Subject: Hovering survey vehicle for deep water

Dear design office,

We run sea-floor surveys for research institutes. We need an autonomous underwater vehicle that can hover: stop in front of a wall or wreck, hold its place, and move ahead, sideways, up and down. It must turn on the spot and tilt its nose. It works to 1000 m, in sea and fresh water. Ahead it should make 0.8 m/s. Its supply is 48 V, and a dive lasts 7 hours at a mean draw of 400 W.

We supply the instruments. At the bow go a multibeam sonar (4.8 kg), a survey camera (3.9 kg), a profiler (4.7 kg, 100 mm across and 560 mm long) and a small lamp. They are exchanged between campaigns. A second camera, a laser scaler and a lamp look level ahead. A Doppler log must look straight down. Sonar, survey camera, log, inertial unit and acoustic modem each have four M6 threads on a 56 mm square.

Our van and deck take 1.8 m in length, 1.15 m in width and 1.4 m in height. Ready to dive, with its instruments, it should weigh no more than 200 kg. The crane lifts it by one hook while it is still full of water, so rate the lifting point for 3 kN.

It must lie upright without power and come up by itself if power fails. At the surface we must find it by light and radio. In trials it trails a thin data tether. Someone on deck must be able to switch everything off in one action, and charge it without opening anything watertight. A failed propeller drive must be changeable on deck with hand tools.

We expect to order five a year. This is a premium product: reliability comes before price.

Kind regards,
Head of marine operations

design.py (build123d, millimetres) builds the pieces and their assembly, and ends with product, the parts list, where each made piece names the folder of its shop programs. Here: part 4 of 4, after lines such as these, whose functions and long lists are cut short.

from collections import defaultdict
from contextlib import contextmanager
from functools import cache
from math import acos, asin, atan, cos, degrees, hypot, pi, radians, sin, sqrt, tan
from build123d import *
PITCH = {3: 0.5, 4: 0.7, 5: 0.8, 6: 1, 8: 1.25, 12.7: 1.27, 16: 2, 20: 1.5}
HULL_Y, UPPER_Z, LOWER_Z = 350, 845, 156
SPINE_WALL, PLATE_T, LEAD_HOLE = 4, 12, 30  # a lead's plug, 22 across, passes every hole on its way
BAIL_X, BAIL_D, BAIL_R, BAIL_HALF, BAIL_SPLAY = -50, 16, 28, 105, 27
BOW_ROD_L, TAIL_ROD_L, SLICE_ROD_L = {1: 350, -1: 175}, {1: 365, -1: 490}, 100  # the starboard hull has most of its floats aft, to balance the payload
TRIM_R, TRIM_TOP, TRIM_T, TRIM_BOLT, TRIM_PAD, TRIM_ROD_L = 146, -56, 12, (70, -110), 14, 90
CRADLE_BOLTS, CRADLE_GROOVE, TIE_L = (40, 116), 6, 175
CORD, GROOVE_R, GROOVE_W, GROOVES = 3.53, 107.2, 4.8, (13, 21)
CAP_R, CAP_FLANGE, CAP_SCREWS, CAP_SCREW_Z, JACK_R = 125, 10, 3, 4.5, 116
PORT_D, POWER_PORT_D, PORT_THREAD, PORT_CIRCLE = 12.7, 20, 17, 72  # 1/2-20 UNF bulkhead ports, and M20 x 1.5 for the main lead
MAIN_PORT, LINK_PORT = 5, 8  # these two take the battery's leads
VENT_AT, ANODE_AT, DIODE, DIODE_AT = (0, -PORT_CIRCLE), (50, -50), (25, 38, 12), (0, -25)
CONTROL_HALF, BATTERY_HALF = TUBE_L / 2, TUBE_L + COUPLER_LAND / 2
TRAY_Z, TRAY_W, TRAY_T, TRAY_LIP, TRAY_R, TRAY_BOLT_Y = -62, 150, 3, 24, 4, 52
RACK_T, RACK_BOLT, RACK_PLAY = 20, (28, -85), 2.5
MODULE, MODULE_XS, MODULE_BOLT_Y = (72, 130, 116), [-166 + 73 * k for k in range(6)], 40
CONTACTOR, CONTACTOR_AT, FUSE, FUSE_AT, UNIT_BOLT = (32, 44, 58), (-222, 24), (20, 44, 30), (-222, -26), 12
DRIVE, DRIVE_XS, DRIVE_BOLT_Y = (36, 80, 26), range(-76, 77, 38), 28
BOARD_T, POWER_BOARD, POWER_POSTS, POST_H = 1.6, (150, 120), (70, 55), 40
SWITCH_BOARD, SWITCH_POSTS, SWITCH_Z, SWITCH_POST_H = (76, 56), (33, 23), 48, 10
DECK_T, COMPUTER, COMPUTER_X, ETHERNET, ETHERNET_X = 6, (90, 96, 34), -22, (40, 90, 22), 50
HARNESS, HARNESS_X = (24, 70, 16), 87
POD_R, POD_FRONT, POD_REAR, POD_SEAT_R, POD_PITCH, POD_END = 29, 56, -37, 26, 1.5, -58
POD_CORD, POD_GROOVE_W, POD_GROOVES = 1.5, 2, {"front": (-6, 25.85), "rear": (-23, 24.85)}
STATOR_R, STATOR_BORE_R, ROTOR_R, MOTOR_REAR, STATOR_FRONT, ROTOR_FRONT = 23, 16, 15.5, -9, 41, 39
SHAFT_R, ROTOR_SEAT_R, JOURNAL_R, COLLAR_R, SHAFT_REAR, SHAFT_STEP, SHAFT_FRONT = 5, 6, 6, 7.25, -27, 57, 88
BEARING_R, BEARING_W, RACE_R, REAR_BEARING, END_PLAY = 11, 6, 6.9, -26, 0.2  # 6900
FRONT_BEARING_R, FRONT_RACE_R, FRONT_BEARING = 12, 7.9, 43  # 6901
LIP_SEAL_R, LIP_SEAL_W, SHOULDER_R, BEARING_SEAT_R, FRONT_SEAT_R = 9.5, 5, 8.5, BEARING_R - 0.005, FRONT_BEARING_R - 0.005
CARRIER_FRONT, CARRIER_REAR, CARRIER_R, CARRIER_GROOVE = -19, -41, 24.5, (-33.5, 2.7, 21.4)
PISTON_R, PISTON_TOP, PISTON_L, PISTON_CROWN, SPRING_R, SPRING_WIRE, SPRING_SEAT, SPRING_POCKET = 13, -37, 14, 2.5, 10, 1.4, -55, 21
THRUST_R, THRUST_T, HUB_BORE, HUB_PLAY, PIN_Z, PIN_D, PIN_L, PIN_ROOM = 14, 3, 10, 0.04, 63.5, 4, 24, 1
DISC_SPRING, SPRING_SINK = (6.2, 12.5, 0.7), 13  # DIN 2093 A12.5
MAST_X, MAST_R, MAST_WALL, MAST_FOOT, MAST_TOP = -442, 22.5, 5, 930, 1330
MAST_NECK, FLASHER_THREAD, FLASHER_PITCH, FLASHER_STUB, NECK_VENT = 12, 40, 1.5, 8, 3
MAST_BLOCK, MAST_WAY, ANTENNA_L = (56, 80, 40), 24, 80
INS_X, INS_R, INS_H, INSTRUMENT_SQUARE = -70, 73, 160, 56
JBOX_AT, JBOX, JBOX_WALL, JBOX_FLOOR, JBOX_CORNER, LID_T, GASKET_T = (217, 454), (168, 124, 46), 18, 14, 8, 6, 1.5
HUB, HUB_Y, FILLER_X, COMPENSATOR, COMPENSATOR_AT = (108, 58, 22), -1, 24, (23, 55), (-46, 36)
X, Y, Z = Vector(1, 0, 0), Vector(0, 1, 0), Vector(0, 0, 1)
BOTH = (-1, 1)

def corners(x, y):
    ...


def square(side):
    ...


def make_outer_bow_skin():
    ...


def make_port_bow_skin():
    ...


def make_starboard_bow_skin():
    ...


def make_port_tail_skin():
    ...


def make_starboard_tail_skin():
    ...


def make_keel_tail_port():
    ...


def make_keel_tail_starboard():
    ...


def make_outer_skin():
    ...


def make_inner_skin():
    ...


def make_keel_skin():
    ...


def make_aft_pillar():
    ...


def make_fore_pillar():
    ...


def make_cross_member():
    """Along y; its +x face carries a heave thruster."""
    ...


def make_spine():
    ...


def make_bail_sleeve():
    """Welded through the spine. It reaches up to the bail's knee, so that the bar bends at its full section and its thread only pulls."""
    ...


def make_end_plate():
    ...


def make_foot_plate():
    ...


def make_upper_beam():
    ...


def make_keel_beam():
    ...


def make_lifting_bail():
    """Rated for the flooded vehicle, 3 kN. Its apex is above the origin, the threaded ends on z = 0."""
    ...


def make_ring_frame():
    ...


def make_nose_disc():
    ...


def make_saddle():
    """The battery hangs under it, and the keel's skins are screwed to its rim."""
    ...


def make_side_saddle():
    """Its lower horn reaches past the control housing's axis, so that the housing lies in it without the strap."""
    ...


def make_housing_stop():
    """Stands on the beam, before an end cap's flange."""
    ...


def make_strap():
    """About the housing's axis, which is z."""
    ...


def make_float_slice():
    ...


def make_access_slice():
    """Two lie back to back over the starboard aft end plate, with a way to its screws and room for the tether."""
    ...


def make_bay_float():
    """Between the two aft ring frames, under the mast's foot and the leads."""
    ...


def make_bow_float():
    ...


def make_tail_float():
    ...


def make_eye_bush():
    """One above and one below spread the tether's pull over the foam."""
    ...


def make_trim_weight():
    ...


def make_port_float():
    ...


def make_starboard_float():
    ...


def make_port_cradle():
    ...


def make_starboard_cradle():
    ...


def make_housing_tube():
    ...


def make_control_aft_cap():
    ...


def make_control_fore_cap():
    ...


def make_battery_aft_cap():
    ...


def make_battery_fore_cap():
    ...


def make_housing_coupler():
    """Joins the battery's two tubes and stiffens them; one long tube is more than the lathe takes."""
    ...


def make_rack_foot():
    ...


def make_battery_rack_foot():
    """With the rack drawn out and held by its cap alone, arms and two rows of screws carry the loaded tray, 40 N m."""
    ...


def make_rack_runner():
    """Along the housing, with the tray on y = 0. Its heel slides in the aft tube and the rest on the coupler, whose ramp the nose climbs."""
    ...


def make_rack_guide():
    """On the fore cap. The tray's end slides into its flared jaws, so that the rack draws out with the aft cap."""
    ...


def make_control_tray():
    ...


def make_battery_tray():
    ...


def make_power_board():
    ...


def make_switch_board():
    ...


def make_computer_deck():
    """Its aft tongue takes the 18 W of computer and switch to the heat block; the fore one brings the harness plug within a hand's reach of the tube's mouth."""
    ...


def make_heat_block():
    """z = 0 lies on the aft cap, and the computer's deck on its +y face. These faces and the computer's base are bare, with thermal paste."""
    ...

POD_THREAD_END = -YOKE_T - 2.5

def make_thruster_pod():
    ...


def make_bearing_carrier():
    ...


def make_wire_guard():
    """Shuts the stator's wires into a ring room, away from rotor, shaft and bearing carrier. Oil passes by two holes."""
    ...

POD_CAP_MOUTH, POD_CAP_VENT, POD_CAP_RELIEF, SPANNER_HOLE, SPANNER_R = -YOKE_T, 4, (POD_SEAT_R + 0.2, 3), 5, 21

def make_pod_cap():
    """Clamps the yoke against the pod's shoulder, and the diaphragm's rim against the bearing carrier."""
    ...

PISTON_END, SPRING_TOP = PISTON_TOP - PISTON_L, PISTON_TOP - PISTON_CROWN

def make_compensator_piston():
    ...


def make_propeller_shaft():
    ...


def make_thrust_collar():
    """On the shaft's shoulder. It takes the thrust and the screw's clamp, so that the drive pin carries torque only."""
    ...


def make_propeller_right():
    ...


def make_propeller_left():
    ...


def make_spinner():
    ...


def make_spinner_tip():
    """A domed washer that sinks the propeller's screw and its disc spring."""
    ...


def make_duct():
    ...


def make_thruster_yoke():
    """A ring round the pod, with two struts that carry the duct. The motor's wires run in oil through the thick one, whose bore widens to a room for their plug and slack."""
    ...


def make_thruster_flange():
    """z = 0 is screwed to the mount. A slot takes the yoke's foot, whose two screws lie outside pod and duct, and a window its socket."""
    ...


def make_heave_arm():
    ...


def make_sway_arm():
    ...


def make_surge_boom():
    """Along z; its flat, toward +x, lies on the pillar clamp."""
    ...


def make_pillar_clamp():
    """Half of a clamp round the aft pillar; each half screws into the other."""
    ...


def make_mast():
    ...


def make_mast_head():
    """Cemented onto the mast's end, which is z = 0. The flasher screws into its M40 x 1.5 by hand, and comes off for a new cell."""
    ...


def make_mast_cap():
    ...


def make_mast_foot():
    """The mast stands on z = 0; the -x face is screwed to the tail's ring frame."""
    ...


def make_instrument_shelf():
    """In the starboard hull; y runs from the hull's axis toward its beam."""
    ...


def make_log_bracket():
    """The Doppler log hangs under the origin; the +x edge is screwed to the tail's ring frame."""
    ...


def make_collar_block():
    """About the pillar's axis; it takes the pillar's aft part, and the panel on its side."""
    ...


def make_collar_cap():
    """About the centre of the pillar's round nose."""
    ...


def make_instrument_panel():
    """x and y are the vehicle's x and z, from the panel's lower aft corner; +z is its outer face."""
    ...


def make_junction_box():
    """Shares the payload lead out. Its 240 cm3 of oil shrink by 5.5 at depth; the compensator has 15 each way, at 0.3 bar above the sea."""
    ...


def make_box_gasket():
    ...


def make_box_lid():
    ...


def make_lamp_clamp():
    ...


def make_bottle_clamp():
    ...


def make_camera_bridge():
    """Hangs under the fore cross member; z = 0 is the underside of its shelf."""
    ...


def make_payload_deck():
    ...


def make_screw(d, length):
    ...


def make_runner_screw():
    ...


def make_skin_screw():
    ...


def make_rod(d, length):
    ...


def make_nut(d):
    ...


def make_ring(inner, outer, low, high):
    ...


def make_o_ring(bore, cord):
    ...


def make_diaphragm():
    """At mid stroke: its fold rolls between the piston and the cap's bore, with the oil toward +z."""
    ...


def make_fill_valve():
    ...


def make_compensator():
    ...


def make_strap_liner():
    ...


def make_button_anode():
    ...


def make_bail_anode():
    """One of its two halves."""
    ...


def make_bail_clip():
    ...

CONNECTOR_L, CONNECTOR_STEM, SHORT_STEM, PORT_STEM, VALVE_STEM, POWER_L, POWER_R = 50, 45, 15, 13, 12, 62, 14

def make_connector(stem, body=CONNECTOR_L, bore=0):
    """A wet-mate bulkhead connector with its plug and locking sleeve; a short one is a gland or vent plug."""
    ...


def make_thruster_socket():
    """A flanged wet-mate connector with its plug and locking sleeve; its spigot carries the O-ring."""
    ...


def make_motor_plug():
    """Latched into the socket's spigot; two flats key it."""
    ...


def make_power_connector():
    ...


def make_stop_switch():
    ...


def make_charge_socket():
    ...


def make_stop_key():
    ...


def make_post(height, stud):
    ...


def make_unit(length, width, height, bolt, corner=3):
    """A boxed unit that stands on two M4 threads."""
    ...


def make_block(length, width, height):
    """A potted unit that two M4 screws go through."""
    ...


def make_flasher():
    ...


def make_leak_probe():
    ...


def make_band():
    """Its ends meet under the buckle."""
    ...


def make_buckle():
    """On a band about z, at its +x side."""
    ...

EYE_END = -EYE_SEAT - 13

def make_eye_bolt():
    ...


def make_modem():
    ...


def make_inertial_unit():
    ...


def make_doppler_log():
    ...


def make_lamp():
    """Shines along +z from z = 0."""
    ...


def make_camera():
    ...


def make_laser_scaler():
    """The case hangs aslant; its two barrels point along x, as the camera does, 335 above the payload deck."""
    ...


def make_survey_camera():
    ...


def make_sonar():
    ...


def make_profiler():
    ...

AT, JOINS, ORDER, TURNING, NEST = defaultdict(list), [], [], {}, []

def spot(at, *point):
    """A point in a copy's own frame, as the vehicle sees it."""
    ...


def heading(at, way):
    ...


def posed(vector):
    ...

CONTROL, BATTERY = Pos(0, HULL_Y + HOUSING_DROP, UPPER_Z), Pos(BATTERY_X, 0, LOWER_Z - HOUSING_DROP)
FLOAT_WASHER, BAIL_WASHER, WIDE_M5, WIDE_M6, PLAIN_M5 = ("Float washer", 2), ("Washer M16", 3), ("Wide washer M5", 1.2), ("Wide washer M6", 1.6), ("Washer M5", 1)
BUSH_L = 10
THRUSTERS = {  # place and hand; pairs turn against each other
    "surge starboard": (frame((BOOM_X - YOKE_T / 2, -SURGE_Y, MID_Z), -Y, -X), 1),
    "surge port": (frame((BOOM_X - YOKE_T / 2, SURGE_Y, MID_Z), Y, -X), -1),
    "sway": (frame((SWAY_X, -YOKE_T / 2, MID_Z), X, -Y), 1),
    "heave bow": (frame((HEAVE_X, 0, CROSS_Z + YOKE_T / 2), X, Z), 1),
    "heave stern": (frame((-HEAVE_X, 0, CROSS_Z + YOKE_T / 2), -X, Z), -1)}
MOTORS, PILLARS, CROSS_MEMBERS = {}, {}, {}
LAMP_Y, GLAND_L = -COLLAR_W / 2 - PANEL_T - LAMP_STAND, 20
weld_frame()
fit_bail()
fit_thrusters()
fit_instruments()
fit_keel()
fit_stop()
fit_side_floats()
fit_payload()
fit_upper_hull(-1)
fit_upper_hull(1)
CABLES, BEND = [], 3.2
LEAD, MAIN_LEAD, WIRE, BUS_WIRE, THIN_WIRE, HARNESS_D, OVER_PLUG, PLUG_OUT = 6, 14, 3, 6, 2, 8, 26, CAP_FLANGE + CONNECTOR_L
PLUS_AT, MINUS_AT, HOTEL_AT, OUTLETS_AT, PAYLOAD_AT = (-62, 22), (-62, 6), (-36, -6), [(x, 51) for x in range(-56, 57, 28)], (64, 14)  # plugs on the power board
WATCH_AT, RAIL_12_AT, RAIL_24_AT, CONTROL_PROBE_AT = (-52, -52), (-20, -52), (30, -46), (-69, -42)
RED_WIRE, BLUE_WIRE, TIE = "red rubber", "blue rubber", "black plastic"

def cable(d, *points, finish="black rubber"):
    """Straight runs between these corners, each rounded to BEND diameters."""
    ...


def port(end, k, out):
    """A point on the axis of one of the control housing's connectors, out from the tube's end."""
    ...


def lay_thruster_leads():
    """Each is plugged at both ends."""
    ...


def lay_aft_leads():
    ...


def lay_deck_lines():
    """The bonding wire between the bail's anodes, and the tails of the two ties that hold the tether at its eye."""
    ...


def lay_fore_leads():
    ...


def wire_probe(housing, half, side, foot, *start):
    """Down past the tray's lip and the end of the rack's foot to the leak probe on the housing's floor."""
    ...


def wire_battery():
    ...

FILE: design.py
def wire_control():
    inside, rim = CAP_FLANGE - CONNECTOR_STEM, POWER_BOARD[1] / 2
    floor = CONTROL * Pos(0, 0, TRAY_Z + TRAY_T)
    plugs, deck = floor * Pos(0, 0, POST_H + BOARD_T), floor * Pos(0, 0, 2 * POST_H + BOARD_T + DECK_T + HARNESS[2] / 2)
    for way, at, y, finish in ((1, PLUS_AT, -20, RED_WIRE), (-1, MINUS_AT, -36, "black rubber")):
        stem = port(-1, MAIN_PORT, inside) + Vector(0, 3, 3) * way
        cable(BUS_WIRE, stem, stem + X * 20, spot(plugs, -85, y, 20), spot(plugs, *at, 20), spot(plugs, at), finish=finish)
    stem, back = port(-1, LINK_PORT, inside), COMPUTER_X - COMPUTER[0] / 2
    cable(WIRE, stem - Z * 2, stem + (11, 0, -2), spot(plugs, -82, 0, 30), spot(plugs, *HOTEL_AT, 30), spot(plugs, HOTEL_AT), finish=RED_WIRE)
    cable(WIRE, stem + Z * 2, (back, stem.Y, stem.Z + 2), finish=BLUE_WIRE)
    for x, k in zip(DRIVE_XS, (7, 6, 0, 1)):
        stem = port(-1, k, inside)
        side = 1 if stem.Y > CONTROL.position.Y else -1
        wide, drive = CONTROL.position.Y + side * (rim + 22), spot(floor, x, side * DRIVE[1] / 2, 20)
        drop = [(x, wide, drive.Z + 20)] if stem.Z > UPPER_Z else []
        cable(WIRE, stem, stem + X * 5, (stem.X + 14, wide, stem.Z), (x, wide, stem.Z), *drop, drive)
    for x, outlet in zip(DRIVE_XS, OUTLETS_AT):
        cable(WIRE, spot(plugs, outlet), spot(plugs, *outlet, OVER_PLUG), spot(plugs, outlet[0], rim + 11, OVER_PLUG), spot(floor, x + 12, rim + 11, 32), spot(floor, x + 12, DRIVE[1] / 2, 17), finish=RED_WIRE)
    for x, y in (WATCH_AT, RAIL_12_AT):
        cable(WIRE, spot(plugs, x, y, 0), spot(plugs, x, y, OVER_PLUG), spot(plugs, x, -rim - 12, OVER_PLUG), spot(deck, x, -rim - 12, 0), spot(deck, x, -COMPUTER[1] / 2, 0))
    bus = -(DRIVE[1] + WIRE) / 2
    cable(WIRE, spot(deck, 0, -COMPUTER[1] / 2, 0), spot(deck, 0, -rim - 9, 0), spot(floor, 0, -rim - 9, 32), spot(floor, 0, bus, 8), finish=BLUE_WIRE)
    cable(WIRE, spot(floor, DRIVE_XS[0], bus, 8), spot(floor, DRIVE_XS[-1], bus, 8), finish=BLUE_WIRE)
    for aft, fore in ((COMPUTER_X + COMPUTER[0] / 2, ETHERNET_X - ETHERNET[0] / 2), (ETHERNET_X + ETHERNET[0] / 2, HARNESS_X - HARNESS[0] / 2)):
        cable(WIRE, spot(deck, aft, 0, 0), spot(deck, fore, 0, 0), finish=BLUE_WIRE)
    for k in (2, 3, 4):
        stem = port(-1, k, inside)
        socket = spot(deck, back, 0.5 * (stem.Y - CONTROL.position.Y), 8)
        cable(WIRE, stem, stem + X * 10, socket - X * 14, socket, finish=BLUE_WIRE)
    x, y, log = RAIL_24_AT[0] + WIRE, RAIL_24_AT[1], port(-1, 4, inside) + Z * WIRE
    cable(THIN_WIRE, spot(plugs, x, y, 0), spot(plugs, x, y, 16), spot(plugs, x, -rim - 6, 16), spot(deck, x, -rim - 6, 34), log + X * 22, log, finish=RED_WIRE)
    plug = spot(plugs, CONTROL_PROBE_AT)
    wire_probe(CONTROL, CONTROL_HALF, -1, RACK_T, plug, plug + Z * 12, spot(plugs, -POWER_BOARD[0] / 2 - 9, -TRAY_W / 2 - 3, 12))
    wire_harness(floor, plugs, deck)


def wire_harness(floor, plugs, deck):
    """The fore cap's tails join in one loop, long enough to draw the cap and unplug it."""
    gather, flank, end = spot(CONTROL, 10, 54, 78), HARNESS[1] / 2, spot(deck, HARNESS_X, 0, HARNESS[2] / 2)
    for k, (y, z) in enumerate(corners(1.6, 1.6)):
        stem = port(1, (0, 1, 3, 2)[k], CAP_FLANGE - CONNECTOR_STEM)
        cable(WIRE, stem, stem - X * 43, gather + (14, y, z), gather + (0, y, z))
    cable(HARNESS_D, gather, gather - X * 40, (gather.X - 40, end.Y, gather.Z + 2), (end.X, end.Y, gather.Z + 2), end)
    x = HARNESS_X - 6
    cable(WIRE, spot(plugs, PAYLOAD_AT), spot(plugs, *PAYLOAD_AT, OVER_PLUG), spot(plugs, x, 54, OVER_PLUG), spot(deck, x, 54, 0), spot(deck, x, flank, 0), finish=RED_WIRE)
    cable(WIRE, spot(plugs, RAIL_24_AT), spot(plugs, *RAIL_24_AT, OVER_PLUG), spot(plugs, 60, -34, OVER_PLUG), spot(plugs, x, -54, OVER_PLUG), spot(deck, x, -54, 0), spot(deck, x, -flank, 0), finish=RED_WIRE)
    x = HARNESS_X + 6
    cable(WIRE, spot(floor, DRIVE_XS[-1], DRIVE[1] / 2, 20), spot(floor, DRIVE_XS[-1], 65, 20), spot(deck, x, 65, 0), spot(deck, x, flank, 0))


lay_thruster_leads()
lay_aft_leads()
lay_deck_lines()
lay_fore_leads()
wire_battery()
wire_control()


# The pieces

ALLOY, SHEET, STAINLESS, ACETAL = "aluminium 6061-T6", "aluminium 5052-H32", "stainless steel 316", "acetal (POM)"
YELLOW, BLACK, WHITE, RED = "#f8cf4c plastic", "#17181c plastic", "#eef0f2 plastic", "#6e1714 plastic"
ANODISED, CLEAR_ANODISED, BRIGHT, FLOAT_YELLOW = "#24262c anodised", "anodised aluminium", "stainless steel", "#f5c33f plastic"
FOAM = "foam"


def made(folder, material, finish, **more):
    return {"folder": folder, "material": material, "finish": finish, **more}


def standard(size, **more):
    return {"bought": size, "material": STAINLESS, "finish": BRIGHT, **more}


def bought(name, material, finish, grams, *threads):
    return {"bought": name, "material": material, "finish": finish, "grams": grams, **({"threads": list(threads)} if threads else {})}


def thread(male, d, start, length, pitch=None):
    return {"male": male, "d": d, "pitch": pitch or PITCH[d], "from": list(start), "to": list(Vector(start) + Z * length)}


def tapped(d, points, length):
    return [thread(False, d, (*p, 0), length) for p in points]


def pair(y):
    return [(0, s * y) for s in BOTH]


MOTOR = "frameless BLDC motor 46 x 50, 48 V 300 W, 1.6 N m, with Hall sensor encoder"
BAND = "constant-tension band clamp 14 x 0.8 for 310, with disc springs under its worm, coated"
KEY_SWITCH = "reed stop switch 100 V 0.5 A, potted with its lead, with a pull-out magnet key and its steel keeper, 300 bar"
FLANGED_SOCKET = "flanged wet-mate bulkhead connector with O-ring on a 16 spigot and a keyed plug on each side, 3 x 20 A and 5 signal pins, 300 bar"
PORT, POWER_PORT = (thread(True, d, (0, 0, 0), -PORT_STEM) for d in (PORT_D, POWER_PORT_D))
FOUR_BELOW, FOUR_ABOVE = tapped(6, square(INSTRUMENT_SQUARE), 14), tapped(6, square(INSTRUMENT_SQUARE), -14)
TWO_ABOVE = tapped(5, [(s * UNIT_BOLT, 0) for s in BOTH], -12)
PIECES = {
    "Outer bow skin": made("outer_bow_skin", "ABS", YELLOW),
    "Port bow skin": made("port_bow_skin", "ABS", YELLOW),
    "Starboard bow skin": made("starboard_bow_skin", "ABS", YELLOW),
    "Port tail skin": made("port_tail_skin", "ABS", YELLOW),
    "Starboard tail skin": made("starboard_tail_skin", "ABS", YELLOW),
    "Keel tail port": made("keel_tail_port", "ABS", YELLOW),
    "Keel tail starboard": made("keel_tail_starboard", "ABS", YELLOW),
    "Outer skin": made("outer_skin", "ABS", YELLOW),
    "Inner skin": made("inner_skin", "ABS", YELLOW),
    "Keel skin": made("keel_skin", "ABS", YELLOW),
    "Aft pillar": made("aft_pillar", ALLOY, ANODISED),
    "Fore pillar": made("fore_pillar", ALLOY, ANODISED),
    "Cross member": made("cross_member", ALLOY, ANODISED),
    "Spine": made("spine", ALLOY, ANODISED),
    "Bail sleeve": made("bail_sleeve", ALLOY, ANODISED),
    "End plate": made("end_plate", ALLOY, ANODISED),
    "Foot plate": made("foot_plate", ALLOY, ANODISED),
    "Upper beam": made("upper_beam", ALLOY, ANODISED),
    "Keel beam": made("keel_beam", ALLOY, ANODISED),
    "Lifting bail": made("lifting_bail", STAINLESS, BRIGHT),
    "Ring frame": made("ring_frame", "HDPE", BLACK),
    "Nose disc": made("nose_disc", "HDPE", BLACK),
    "Saddle": made("saddle", ACETAL, BLACK),
    "Side saddle": made("side_saddle", ACETAL, BLACK),
    "Housing stop": made("housing_stop", ACETAL, BLACK),
    "Housing strap": made("strap", STAINLESS, BRIGHT),
    "Float slice": made("float_slice", FOAM, FLOAT_YELLOW),
    "Access slice": made("access_slice", FOAM, FLOAT_YELLOW),
    "Bay float": made("bay_float", FOAM, FLOAT_YELLOW),
    "Bow float": made("bow_float", FOAM, FLOAT_YELLOW),
    "Tail float": made("tail_float", FOAM, FLOAT_YELLOW),
    "Eye bush": made("eye_bush", STAINLESS, BRIGHT),
    "Trim weight": made("trim_weight", STAINLESS, BRIGHT),
    "Port float": made("port_float", FOAM, FLOAT_YELLOW),
    "Starboard float": made("starboard_float", FOAM, FLOAT_YELLOW),
    "Port cradle": made("port_cradle", "HDPE", BLACK),
    "Starboard cradle": made("starboard_cradle", "HDPE", BLACK),
    "Housing tube": made("housing_tube", ALLOY, ANODISED),
    "Housing coupler": made("housing_coupler", ALLOY, ANODISED),
    "Control aft cap": made("control_aft_cap", ALLOY, ANODISED),
    "Control fore cap": made("control_fore_cap", ALLOY, ANODISED),
    "Battery aft cap": made("battery_aft_cap", ALLOY, ANODISED),
    "Battery fore cap": made("battery_fore_cap", ALLOY, ANODISED),
    "Rack foot": made("rack_foot", ALLOY, "aluminium"),
    "Battery rack foot": made("battery_rack_foot", ALLOY, "aluminium"),
    "Rack runner": made("rack_runner", ACETAL, WHITE),
    "Heat block": made("heat_block", ALLOY, "aluminium"),
    "Rack guide": made("rack_guide", "PA12", WHITE),
    "Control tray": made("control_tray", SHEET, "aluminium"),
    "Battery tray": made("battery_tray", SHEET, "aluminium"),
    "Computer deck": made("computer_deck", ALLOY, "aluminium"),
    "Power board": made("power_board", "FR4", "green plastic"),
    "Switch board": made("switch_board", "FR4", "green plastic"),
    "Thruster pod": made("thruster_pod", ALLOY, ANODISED, threads=[thread(True, 2 * POD_SEAT_R, (0, 0, POD_REAR), POD_THREAD_END - POD_REAR, POD_PITCH)]),
    "Bearing carrier": made("bearing_carrier", ALLOY, ANODISED),
    "Pod cap": made("pod_cap", ALLOY, ANODISED, threads=[thread(False, 2 * POD_SEAT_R, (0, 0, POD_CAP_MOUTH), CARRIER_REAR + POD_CAP_RELIEF[1] - POD_CAP_MOUTH, POD_PITCH)]),
    "Compensator piston": made("compensator_piston", ACETAL, WHITE),
    "Wire guard": made("wire_guard", ACETAL, WHITE),
    "Thrust collar": made("thrust_collar", STAINLESS, BRIGHT),
    "Thruster yoke": made("thruster_yoke", ALLOY, ANODISED),
    "Propeller shaft": made("propeller_shaft", STAINLESS, BRIGHT),
    "Right propeller": made("propeller_right", "PA12", RED),
    "Left propeller": made("propeller_left", "PA12", RED),
    "Spinner": made("spinner", ACETAL, WHITE),
    "Spinner tip": made("spinner_tip", STAINLESS, BRIGHT),
    "Duct": made("duct", "HDPE", BLACK),
    "Thruster flange": made("thruster_flange", ALLOY, CLEAR_ANODISED),
    "Heave arm": made("heave_arm", ALLOY, ANODISED),
    "Sway arm": made("sway_arm", ALLOY, ANODISED),
    "Surge boom": made("surge_boom", ALLOY, ANODISED),
    "Pillar clamp": made("pillar_clamp", ALLOY, ANODISED),
    "Mast": made("mast", "PVC", BLACK),
    "Mast head": made("mast_head", "PVC", BLACK, threads=[thread(False, FLASHER_THREAD, (0, 0, MAST_NECK), -FLASHER_STUB, FLASHER_PITCH)]),
    "Mast cap": made("mast_cap", "PVC", BLACK),
    "Mast foot": made("mast_foot", ACETAL, BLACK),
    "Instrument shelf": made("instrument_shelf", ALLOY, ANODISED),
    "Log bracket": made("log_bracket", ACETAL, WHITE),
    "Collar block": made("collar_block", ACETAL, WHITE),
    "Collar cap": made("collar_cap", ACETAL, BLACK),
    "Instrument panel": made("instrument_panel", ACETAL, WHITE),
    "Junction box": made("junction_box", "PVC", BLACK),
    "Box gasket": made("box_gasket", "rubber NBR", "black rubber"),
    "Box lid": made("box_lid", ALLOY, CLEAR_ANODISED),
    "Lamp clamp": made("lamp_clamp", ACETAL, WHITE),
    "Profiler clamp": made("bottle_clamp", ACETAL, BLACK),
    "Camera bridge": made("camera_bridge", "PA12", WHITE),
    "Payload deck": made("payload_deck", ALLOY, ANODISED),
    "Motor stator": bought(MOTOR, "electrical steel M270-35A", "copper", 275),
    "Motor rotor": bought(MOTOR, "steel", BRIGHT, 215),
    "Bearing inner ring": {"bought": "BEARING 6900"},
    "Bearing outer ring": {"bought": "BEARING 6900"},
    "Front bearing inner ring": {"bought": "BEARING 6901"},
    "Front bearing outer ring": {"bought": "BEARING 6901"},
    "Shaft seal": bought("rotary shaft seal 12 x 19 x 5", "rubber FKM", "black rubber", 2),
    "Carrier O-ring": {"bought": "ORING 42x2", "material": "rubber NBR"},  # all O-rings are stock sizes, drawn as stretched onto their grooves
    "Pod front O-ring": {"bought": "ORING 50x1.5", "material": "rubber NBR"},
    "Pod rear O-ring": {"bought": "ORING 48x1.5", "material": "rubber NBR"},
    "Compensator diaphragm": bought("rolling diaphragm for bore 32 and piston 26", "rubber NBR", "black rubber", 3),
    "Compensator spring": bought("compression spring 1.4 x 20, free length 32, 1.2 N/mm", STAINLESS, BRIGHT, 4),
    "Fill valve": bought("oil fill valve M6 with O-ring", STAINLESS, BRIGHT, 6, thread(True, 6, (0, 0, 0), -9)),
    "Box compensator": bought("sprung oil compensator 30 cm3, 0.3 bar, 1/2-20 UNF with O-ring", ACETAL, BLACK, 110, PORT),
    "Drive pin": standard("ISO2338 4x24"),
    "Disc spring": bought("disc spring DIN 2093 A12.5, 12.5 x 6.2 x 0.7, free height 1, 800 N when flat", STAINLESS, BRIGHT, 0.5),
    "Lead bush": bought("split grommet sleeve 24 x 30 x 10", "rubber NBR", "black rubber", 3),
    "Strap liner": bought("ribbed strap liner 25 x 3, cut to length", "rubber EPDM", "black rubber", 30),
    "Leak probe": bought("leak probe with two electrodes", "ABS", WHITE, 2),
    "Washer M5": standard("ISO7089 M5"),
    "Wide washer M5": bought("washer ISO 7093 M5", STAINLESS, BRIGHT, 1.5),
    "Wide washer M6": bought("washer ISO 7093 M6", STAINLESS, BRIGHT, 3),
    "Button anode": bought("button anode 24", "zinc", "zinc", 40),
    "Bail anode": bought("clamp-on shaft anode 16, in two halves with their screws", "zinc", "zinc", 30),
    "Bail clip": bought("line clip for 16 bar", STAINLESS, BRIGHT, 10),
    "Bail collar": bought("clamp collar 16 x 34 x 13", STAINLESS, BRIGHT, 65),
    "Housing O-ring": {"bought": "ORING 209.14x3.53", "material": "rubber NBR"},  # ISO 3601-267
    "Bulkhead connector": bought("wet-mate bulkhead connector 1/2-20 UNF with O-ring and keyed plug, 50 A in all, 300 bar", STAINLESS, "black rubber", 70, PORT),
    "Thruster socket": bought(FLANGED_SOCKET, STAINLESS, "black rubber", 70),
    "Motor plug": bought(FLANGED_SOCKET, "PA6", "grey plastic", 4),
    "Power connector": bought("wet-mate power connector M20 x 1.5 with O-ring and keyed plug, 4 x 50 A, 300 bar", STAINLESS, "black rubber", 200, POWER_PORT),
    "Stop switch": bought(KEY_SWITCH, ACETAL, BLACK, 45),
    "Stop key": bought(KEY_SWITCH, ACETAL, "red plastic", 35),
    "Charge socket": bought("wet-mate socket 2 x 10 A with dummy plug, moulded onto its lead, 300 bar", "rubber CR", "black rubber", 60),
    "Charge diode": bought("blocking diode module 100 V 30 A", "PA6", BLACK, 30),
    "Harness plug": bought("keyed plug and socket, 3 x 20 A, 4 x 5 A and 30 signal pins", "PA6", "grey plastic", 45, *tapped(4, pair(DRIVE_BOLT_Y), 10)),
    "Vent plug": bought("vent plug 1/2-20 UNF with O-ring and relief valve, 0.3 bar", STAINLESS, BRIGHT, 30, PORT),
    "Cable gland": bought("subsea cable gland 1/2-20 UNF with O-ring", STAINLESS, "black rubber", 30, PORT),
    "Battery module": bought("Li-ion battery 13S3P 48 V 10.5 Ah, 30 A, with BMS protection, thermistor and CAN gauge", "ABS", "blue plastic", 2250, *tapped(4, pair(MODULE_BOLT_Y), 10)),
    "Main contactor": bought("sealed contactor 48 V 100 A, coil 48 V", "PA6", BLACK, 190, *tapped(4, pair(UNIT_BOLT), 10)),
    "Main fuse": bought("three-way fuse holder with fuses 58 V 80 A, 10 A and 5 A", "PA6", BLACK, 60, *tapped(4, pair(UNIT_BOLT), 10)),
    "Motor drive": bought("brushless servo drive module 48 V 15 A, isolated CAN, Hall inputs", ALLOY, "aluminium", 110, *tapped(4, pair(DRIVE_BOLT_Y), 10)),
    "Computer": bought("PC/104 computer module 12 V 15 W with serial and CAN", ALLOY, "aluminium", 350, *tapped(4, pair(DRIVE_BOLT_Y), 10)),
    "Ethernet switch": bought("Ethernet switch module, 8 ports, 12 V 3 W", ALLOY, "aluminium", 90, *tapped(4, pair(DRIVE_BOLT_Y), 10)),
    "Rack post": bought("hexagon spacer M3 x 40", STAINLESS, BRIGHT, 7, thread(True, 3, (0, 0, 0), -6), thread(False, 3, (0, 0, POST_H), -8)),
    "Board post": bought("hexagon spacer M3 x 10", STAINLESS, BRIGHT, 2, thread(True, 3, (0, 0, 0), -6), thread(False, 3, (0, 0, SWITCH_POST_H), -8)),
    "Antenna": bought("GPS and Wi-Fi antenna, potted, 12 V 2 W", "ABS", BLACK, 90),
    "Flasher": bought("recovery flasher and radio beacon on one cell behind an O-ring lid, base M40 x 1.5 with a nylon locking pellet, sealed to 1000 m", "acrylic", "clear", 180,
                      thread(True, FLASHER_THREAD, (0, 0, 0), -FLASHER_STUB, FLASHER_PITCH)),
    "Acoustic modem": bought("acoustic modem 18-34 kHz, 24 V 10 W, sealed to 1000 m", ACETAL, "#2a2a2c plastic", 3000, *FOUR_BELOW),
    "Inertial unit": bought("fibre-optic inertial unit with depth sensor, 24 V 12 W, sealed to 1000 m", ALLOY, ANODISED, 4700, *FOUR_BELOW),
    "Doppler log": bought("Doppler velocity log 1 MHz, 24 V 3 W, sealed to 1000 m", "titanium grade 2", "dark grey paint", 2700, *FOUR_ABOVE),
    "Lamp": bought("subsea LED lamp 48 V 30 W, sealed to 1000 m", ALLOY, "#39405a paint", 520),
    "Camera": bought("subsea camera 48 V 4 W, sealed to 1000 m", ALLOY, ANODISED, 450, *TWO_ABOVE),
    "Laser scaler": bought("subsea laser scaler 48 V 1 W, sealed to 1000 m", ALLOY, ANODISED, 260, *TWO_ABOVE),
    "Survey camera": bought("survey camera 48 V 12 W, sealed to 1000 m", ALLOY, ANODISED, 3900, *FOUR_ABOVE),
    "Multibeam sonar": bought("multibeam sonar 48 V 35 W, sealed to 1000 m", ALLOY, BLACK, 4800, *FOUR_ABOVE),
    "Profiler": bought("sub-bottom profiler 48 V 15 W, sealed to 1000 m", ALLOY, "#4a4848 paint", 4700),
    "Payload switch": bought("pressure-tolerant managed Ethernet switch, potted, 7 ports with fused and switched power, 48 V 5 W", "PA6", "grey plastic", 220),
    "Hull band": {**bought(BAND, STAINLESS, YELLOW, 80), "flexible": True},
    "Band buckle": bought(BAND, STAINLESS, BRIGHT, 25),
    "Tether eye": bought("long eye bolt M8 x 245", STAINLESS, BRIGHT, 160, thread(True, 8, (0, 0, EYE_END), 40)),
    "Port bow rod": standard(f"ROD M8x{BOW_ROD_L[1]}"),
    "Starboard bow rod": standard(f"ROD M8x{BOW_ROD_L[-1]}"),
    "Port tail rod": standard(f"ROD M8x{TAIL_ROD_L[1]}"),
    "Starboard tail rod": standard(f"ROD M8x{TAIL_ROD_L[-1]}"),
    "Starboard slice rod": standard(f"ROD M8x{SLICE_ROD_L}"),
    "Trim rod": standard(f"ROD M8x{TRIM_ROD_L}"),
    "Float tie": standard(f"ROD M5x{TIE_L}"),
    "Float washer": bought("washer ISO 7093 M8", STAINLESS, BRIGHT, 6),
    "Washer M16": standard("ISO7089 M16"),
    "Lock nut M5": standard("ISO7040 M5"),
    "Lock nut M6": standard("ISO7040 M6"),
    "Lock nut M8": standard("ISO7040 M8"),
    "Lock nut M16": standard("ISO7040 M16"),
    "Set screw M5x16": standard("ISO4026 M5x16"),
    "Runner screw": standard("ISO10642 M3x10"),
    "Skin screw": standard("TAPPING 4.2x16"),
    "Collar screw": standard("ISO4762 M6x25", material="phosphor bronze", finish="brass"),
    **{name: standard("ISO4762 " + name.split()[1]) for name in AT if name.startswith("Screw M")}}


def copies(name, piece):
    return [at * piece for at in AT[name]]


if __name__ == "__main__":
    assembly = Compound(children=[
        *copies("Outer bow skin", make_outer_bow_skin()),  # Outer bow skin
        *copies("Port bow skin", make_port_bow_skin()),  # Port bow skin
        *copies("Starboard bow skin", make_starboard_bow_skin()),  # Starboard bow skin
        *copies("Port tail skin", make_port_tail_skin()),  # Port tail skin
        *copies("Starboard tail skin", make_starboard_tail_skin()),  # Starboard tail skin
        *copies("Keel tail port", make_keel_tail_port()),  # Keel tail port
        *copies("Keel tail starboard", make_keel_tail_starboard()),  # Keel tail starboard
        *copies("Outer skin", make_outer_skin()),  # Outer skin
        *copies("Inner skin", make_inner_skin()),  # Inner skin
        *copies("Keel skin", make_keel_skin()),  # Keel skin
        *copies("Aft pillar", make_aft_pillar()),  # Aft pillar
        *copies("Fore pillar", make_fore_pillar()),  # Fore pillar
        *copies("Cross member", make_cross_member()),  # Cross member
        *copies("Spine", make_spine()),  # Spine
        *copies("Bail sleeve", make_bail_sleeve()),  # Bail sleeve
        *copies("End plate", make_end_plate()),  # End plate
        *copies("Foot plate", make_foot_plate()),  # Foot plate
        *copies("Upper beam", make_upper_beam()),  # Upper beam
        *copies("Keel beam", make_keel_beam()),  # Keel beam
        *copies("Lifting bail", make_lifting_bail()),  # Lifting bail
        *copies("Ring frame", make_ring_frame()),  # Ring frame
        *copies("Nose disc", make_nose_disc()),  # Nose disc
        *copies("Saddle", make_saddle()),  # Saddle
        *copies("Side saddle", make_side_saddle()),  # Side saddle
        *copies("Housing stop", make_housing_stop()),  # Housing stop
        *copies("Housing strap", make_strap()),  # Housing strap
        *copies("Float slice", make_float_slice()),  # Float slice

        *copies("Access slice", make_access_slice()),  # Access slice
        *copies("Bay float", make_bay_float()),  # Bay float
        *copies("Bow float", make_bow_float()),  # Bow float
        *copies("Tail float", make_tail_float()),  # Tail float
        *copies("Eye bush", make_eye_bush()),  # Eye bush
        *copies("Trim weight", make_trim_weight()),  # Trim weight
        *copies("Port float", make_port_float()),  # Port float
        *copies("Starboard float", make_starboard_float()),  # Starboard float
        *copies("Port cradle", make_port_cradle()),  # Port cradle
        *copies("Starboard cradle", make_starboard_cradle()),  # Starboard cradle
        *copies("Housing tube", make_housing_tube()),  # Housing tube
        *copies("Housing coupler", make_housing_coupler()),  # Housing coupler
        *copies("Control aft cap", make_control_aft_cap()),  # Control aft cap
        *copies("Control fore cap", make_control_fore_cap()),  # Control fore cap
        *copies("Battery aft cap", make_battery_aft_cap()),  # Battery aft cap
        *copies("Battery fore cap", make_battery_fore_cap()),  # Battery fore cap
        *copies("Rack foot", make_rack_foot()),  # Rack foot
        *copies("Battery rack foot", make_battery_rack_foot()),  # Battery rack foot
        *copies("Rack runner", make_rack_runner()),  # Rack runner
        *copies("Heat block", make_heat_block()),  # Heat block
        *copies("Rack guide", make_rack_guide()),  # Rack guide
        *copies("Control tray", make_control_tray()),  # Control tray
        *copies("Battery tray", make_battery_tray()),  # Battery tray
        *copies("Computer deck", make_computer_deck()),  # Computer deck
        *copies("Power board", make_power_board()),  # Power board
        *copies("Switch board", make_switch_board()),  # Switch board
        *copies("Thruster pod", make_thruster_pod()),  # Thruster pod
        *copies("Bearing carrier", make_bearing_carrier()),  # Bearing carrier
        *copies("Pod cap", make_pod_cap()),  # Pod cap
        *copies("Compensator piston", make_compensator_piston()),  # Compensator piston
        *copies("Wire guard", make_wire_guard()),  # Wire guard
        *copies("Thrust collar", make_thrust_collar()),  # Thrust collar
        *copies("Thruster yoke", make_thruster_yoke()),  # Thruster yoke
        *copies("Propeller shaft", make_propeller_shaft()),  # Propeller shaft
        *copies("Right propeller", make_propeller_right()),  # Right propeller
        *copies("Left propeller", make_propeller_left()),  # Left propeller
        *copies("Spinner", make_spinner()),  # Spinner
        *copies("Spinner tip", make_spinner_tip()),  # Spinner tip
        *copies("Duct", make_duct()),  # Duct
        *copies("Thruster flange", make_thruster_flange()),  # Thruster flange
        *copies("Heave arm", make_heave_arm()),  # Heave arm
        *copies("Sway arm", make_sway_arm()),  # Sway arm
        *copies("Surge boom", make_surge_boom()),  # Surge boom
        *copies("Pillar clamp", make_pillar_clamp()),  # Pillar clamp
        *copies("Mast", make_mast()),  # Mast
        *copies("Mast head", make_mast_head()),  # Mast head
        *copies("Mast cap", make_mast_cap()),  # Mast cap
        *copies("Mast foot", make_mast_foot()),  # Mast foot
        *copies("Instrument shelf", make_instrument_shelf()),  # Instrument shelf
        *copies("Log bracket", make_log_bracket()),  # Log bracket
        *copies("Collar block", make_collar_block()),  # Collar block
        *copies("Collar cap", make_collar_cap()),  # Collar cap
        *copies("Instrument panel", make_instrument_panel()),  # Instrument panel
        *copies("Junction box", make_junction_box()),  # Junction box
        *copies("Box gasket", make_box_gasket()),  # Box gasket
        *copies("Box lid", make_box_lid()),  # Box lid
        *copies("Lamp clamp", make_lamp_clamp()),  # Lamp clamp
        *copies("Profiler clamp", make_bottle_clamp()),  # Profiler clamp
        *copies("Camera bridge", make_camera_bridge()),  # Camera bridge
        *copies("Payload deck", make_payload_deck()),  # Payload deck
        *copies("Motor stator", make_ring(STATOR_BORE_R, STATOR_R - 0.02, MOTOR_REAR, STATOR_FRONT)),  # Motor stator
        *copies("Motor rotor", make_ring(ROTOR_SEAT_R, ROTOR_R, MOTOR_REAR, ROTOR_FRONT)),  # Motor rotor
        *copies("Bearing inner ring", make_ring(SHAFT_R, RACE_R, 0, BEARING_W)),  # Bearing inner ring
        *copies("Bearing outer ring", make_ring(RACE_R, BEARING_R, 0, BEARING_W)),  # Bearing outer ring
        *copies("Front bearing inner ring", make_ring(JOURNAL_R, FRONT_RACE_R, 0, BEARING_W)),  # Front bearing inner ring
        *copies("Front bearing outer ring", make_ring(FRONT_RACE_R, FRONT_BEARING_R, 0, BEARING_W)),  # Front bearing outer ring
        *copies("Shaft seal", make_ring(JOURNAL_R, LIP_SEAL_R, POD_FRONT - LIP_SEAL_W, POD_FRONT)),  # Shaft seal
        *copies("Carrier O-ring", make_o_ring(42.8, 2)),  # Carrier O-ring
        *copies("Pod front O-ring", make_o_ring(2 * POD_GROOVES["front"][1], POD_CORD)),  # Pod front O-ring
        *copies("Pod rear O-ring", make_o_ring(2 * POD_GROOVES["rear"][1], POD_CORD)),  # Pod rear O-ring
        *copies("Compensator diaphragm", make_diaphragm()),  # Compensator diaphragm
        *copies("Compensator spring", make_ring(SPRING_R - SPRING_WIRE, SPRING_R, 0, SPRING_TOP - SPRING_SEAT)),  # Compensator spring
        *copies("Fill valve", make_fill_valve()),  # Fill valve
        *copies("Box compensator", make_compensator()),  # Box compensator
        *copies("Drive pin", make_ring(0, PIN_D / 2, 0, PIN_L)),  # Drive pin
        *copies("Disc spring", make_ring(DISC_SPRING[0] / 2, DISC_SPRING[1] / 2, 0, DISC_SPRING[2])),  # Disc spring
        *copies("Lead bush", make_ring(12, LEAD_HOLE / 2 + 0.2, -BUSH_L, 0)),  # Lead bush
        *copies("Strap liner", make_strap_liner()),  # Strap liner
        *copies("Leak probe", make_leak_probe()),  # Leak probe
        *copies("Washer M5", make_ring(2.65, 5, 0, PLAIN_M5[1])),  # Washer M5
        *copies("Wide washer M5", make_ring(2.65, 7.5, 0, WIDE_M5[1])),  # Wide washer M5
        *copies("Wide washer M6", make_ring(3.2, 9, 0, WIDE_M6[1])),  # Wide washer M6
        *copies("Button anode", make_button_anode()),  # Button anode
        *copies("Bail anode", make_bail_anode()),  # Bail anode
        *copies("Bail clip", make_bail_clip()),  # Bail clip
        *copies("Bail collar", make_ring(BAIL_D / 2, 17, 0, 13)),  # Bail collar
        *copies("Housing O-ring", make_o_ring(2 * GROOVE_R, CORD)),  # Housing O-ring
        *copies("Bulkhead connector", make_connector(CONNECTOR_STEM)),  # Bulkhead connector
        *copies("Thruster socket", make_thruster_socket()),  # Thruster socket
        *copies("Motor plug", make_motor_plug()),  # Motor plug
        *copies("Power connector", make_power_connector()),  # Power connector
        *copies("Stop switch", make_stop_switch()),  # Stop switch
        *copies("Stop key", make_stop_key()),  # Stop key
        *copies("Charge socket", make_charge_socket()),  # Charge socket
        *copies("Charge diode", make_block(*DIODE)),  # Charge diode
        *copies("Harness plug", make_unit(*HARNESS, DRIVE_BOLT_Y)),  # Harness plug
        *copies("Vent plug", make_connector(SHORT_STEM, 10)),  # Vent plug
        *copies("Cable gland", make_connector(JBOX_WALL, GLAND_L, LEAD)),  # Cable gland
        *copies("Battery module", make_unit(*MODULE, MODULE_BOLT_Y, 6)),  # Battery module
        *copies("Main contactor", make_unit(*CONTACTOR, UNIT_BOLT, 12)),  # Main contactor
        *copies("Main fuse", make_unit(*FUSE, UNIT_BOLT)),  # Main fuse
        *copies("Motor drive", make_unit(*DRIVE, DRIVE_BOLT_Y)),  # Motor drive
        *copies("Computer", make_unit(*COMPUTER, DRIVE_BOLT_Y)),  # Computer
        *copies("Ethernet switch", make_unit(*ETHERNET, DRIVE_BOLT_Y)),  # Ethernet switch
        *copies("Rack post", make_post(POST_H, 6)),  # Rack post
        *copies("Board post", make_post(SWITCH_POST_H, 6)),  # Board post
        *copies("Antenna", make_ring(0, MAST_R - MAST_WALL - 0.1, -ANTENNA_L, 0)),  # Antenna
        *copies("Flasher", make_flasher()),  # Flasher
        *copies("Acoustic modem", make_modem()),  # Acoustic modem
        *copies("Inertial unit", make_inertial_unit()),  # Inertial unit
        *copies("Doppler log", make_doppler_log()),  # Doppler log
        *copies("Lamp", make_lamp()),  # Lamp
        *copies("Camera", make_camera()),  # Camera
        *copies("Laser scaler", make_laser_scaler()),  # Laser scaler
        *copies("Survey camera", make_survey_camera()),  # Survey camera
        *copies("Multibeam sonar", make_sonar()),  # Multibeam sonar
        *copies("Profiler", make_profiler()),  # Profiler
        *copies("Payload switch", make_block(*HUB)),  # Payload switch
        *copies("Hull band", make_band()),  # Hull band
        *copies("Band buckle", make_buckle()),  # Band buckle
        *copies("Tether eye", make_eye_bolt()),  # Tether eye
        *copies("Port bow rod", make_rod(8, BOW_ROD_L[1])),  # Port bow rod
        *copies("Starboard bow rod", make_rod(8, BOW_ROD_L[-1])),  # Starboard bow rod
        *copies("Port tail rod", make_rod(8, TAIL_ROD_L[1])),  # Port tail rod
        *copies("Starboard tail rod", make_rod(8, TAIL_ROD_L[-1])),  # Starboard tail rod
        *copies("Starboard slice rod", make_rod(8, SLICE_ROD_L)),  # Starboard slice rod
        *copies("Trim rod", make_rod(8, TRIM_ROD_L)),  # Trim rod
        *copies("Float tie", make_rod(5, TIE_L)),  # Float tie
        *copies("Float washer", make_ring(4.2, 12, 0, FLOAT_WASHER[1])),  # Float washer
        *copies("Washer M16", make_ring(8.5, 15, 0, BAIL_WASHER[1])),  # Washer M16
        *copies("Lock nut M5", make_nut(5)),  # Lock nut M5
        *copies("Lock nut M6", make_nut(6)),  # Lock nut M6
        *copies("Lock nut M8", make_nut(8)),  # Lock nut M8
        *copies("Lock nut M16", make_nut(16)),  # Lock nut M16
        *copies("Set screw M5x16", make_rod(5, 16)),  # Set screw M5x16
        *copies("Runner screw", make_runner_screw()),  # Runner screw
        *copies("Skin screw", make_skin_screw()),  # Skin screw
        *copies("Collar screw", make_screw(6, 25)),  # Collar screw
        *copies("Screw M3x8", make_screw(3, 8)),  # Screw M3x8
        *copies("Screw M3x12", make_screw(3, 12)),  # Screw M3x12
        *copies("Screw M3x20", make_screw(3, 20)),  # Screw M3x20
        *copies("Screw M4x10 with nylon patch", make_screw(4, 10)),  # Screw M4x10 with nylon patch
        *copies("Screw M4x12 with nylon patch", make_screw(4, 12)),  # Screw M4x12 with nylon patch
        *copies("Screw M4x16", make_screw(4, 16)),  # Screw M4x16
        *copies("Screw M4x16 with nylon patch", make_screw(4, 16)),  # Screw M4x16 with nylon patch
        *copies("Screw M4x20", make_screw(4, 20)),  # Screw M4x20
        *copies("Screw M4x30", make_screw(4, 30)),  # Screw M4x30
        *copies("Screw M5x16 with thread lock", make_screw(5, 16)),  # Screw M5x16 with thread lock
        *copies("Screw M5x18", make_screw(5, 18)),  # Screw M5x18
        *copies("Screw M5x20", make_screw(5, 20)),  # Screw M5x20
        *copies("Screw M5x25", make_screw(5, 25)),  # Screw M5x25
        *copies("Screw M5x30", make_screw(5, 30)),  # Screw M5x30
        *copies("Screw M5x35", make_screw(5, 35)),  # Screw M5x35
        *copies("Screw M6x18", make_screw(6, 18)),  # Screw M6x18
        *copies("Screw M6x20", make_screw(6, 20)),  # Screw M6x20
        *copies("Screw M6x20 with thread lock", make_screw(6, 20)),  # Screw M6x20 with thread lock
        *copies("Screw M6x25", make_screw(6, 25)),  # Screw M6x25
        *copies("Screw M6x30", make_screw(6, 30)),  # Screw M6x30
        *copies("Screw M6x35", make_screw(6, 35)),  # Screw M6x35
        *copies("Screw M6x40 with thread lock", make_screw(6, 40)),  # Screw M6x40 with thread lock
        *copies("Screw M6x50 with thread lock", make_screw(6, 50)),  # Screw M6x50 with thread lock
        *copies("Screw M6x65 with thread lock", make_screw(6, 65)),  # Screw M6x65 with thread lock
        *copies("Screw M8x16 with thread lock", make_screw(8, 16)),  # Screw M8x16 with thread lock
        *copies("Screw M8x25 with thread lock", make_screw(8, 25)),  # Screw M8x25 with thread lock
        *copies("Screw M8x50 with thread lock", make_screw(8, 50)),  # Screw M8x50 with thread lock
    ])

    RPM = 1400  # at the rated torque, for about 110 N of thrust from each
    product = {
        "name": "Girona 1000 hovering autonomous underwater vehicle",
        "yearly": 5,
        "pieces": PIECES,
        "bodies": {"frame": ["Spine-1"], **TURNING},
        "joins": JOINS,
        "joints": [{"name": name, "type": "hinge", "on": "frame", "moves": name + " propeller", "at": posed(at.position), "axis": posed(heading(at, Z))} for name, (at, hand) in THRUSTERS.items()],
        "drives": [{"joint": name, "by": MOTORS[name], "rated": 1.6, "peak": 3.5, "speed": 6 * RPM, "brake": False} for name in THRUSTERS],
        "balances": True,  # it swims; on deck its round keel needs a cradle
        #   48 V, 80 A: six battery modules (3.0 kWh), main fuse, contactor and the 14 mm main lead to the power board's J1 and J12; 42 A at the most for long, 72 A with all five at peak
        #   48 V, 5 x 20 A: thrusters, 14 A each at peak; power board J2 to J6, cut off by the watchdog if the heartbeat stops
        #   48 V, 5 A: payload; J7, switched with the thrusters, and the junction box's switch, with one lead for power and data to each lamp, camera, laser, sonar and profiler
        #   48 V, 3 A: hotel; from the switch board ahead of the contactor, through the link lead to J13 and the converters, so that the precharge feeds only capacitors
        #   24 V, 1.7 A: converter U2 and J8; inertial unit, Doppler log and modem, each on a 6 mm lead with its data pairs
        #   12 V, 3.3 A: converter U1 and J9; watchdog and computer, whose leads feed the Ethernet switch and the antenna
        # Each motor has its own drive (15 A, on the computer's CAN bus) and one 6 mm lead for three phases and the Hall sensors.
        # Stop: pulling the magnet key from between the side floats opens a reed contact, which drops the contactor and the hotel rail. There are no brakes or fans.
        # The charge socket beside it has plus and minus; it reaches the modules through the 10 A fuse and a diode that keeps it dead.
        # The modules report charge, current and temperature by CAN on the link lead.
        # Each housing has a leak probe on its floor. A leak or a low charge goes to the computer, which drives the vehicle up with the heave pair.
        # Leads in one housing can't be swapped to harm: pack and 12 V have JST VH, reed contact and 24 V a two-pin XH, coil and heartbeat a three-pin XH, the hotel rail Micro-Fit and the probes PH.
        # The tether and the mast's lead carry Ethernet.
        "cables": CABLES,
        "order": ORDER,
        "show": [
            {"move": {"heave bow": -720, "heave stern": 720}, "seconds": 1.5, "steady": True},
            {"move": {"surge starboard": -1080, "surge port": 1080, "heave bow": -1080, "heave stern": 1080}, "seconds": 2, "steady": True},
            {"move": {"sway": 720, "heave bow": -1440, "heave stern": 1440}, "seconds": 1.5, "steady": True},
            {"move": {"surge starboard": -1800, "surge port": 360, "sway": 1080, "heave bow": -1800, "heave stern": 1800}, "seconds": 1.5, "steady": True}],
        "spec": {"grams": 180000, "depth_m": 1000, "volts": 48, "watts": 400, "run_hours": 7},
    }
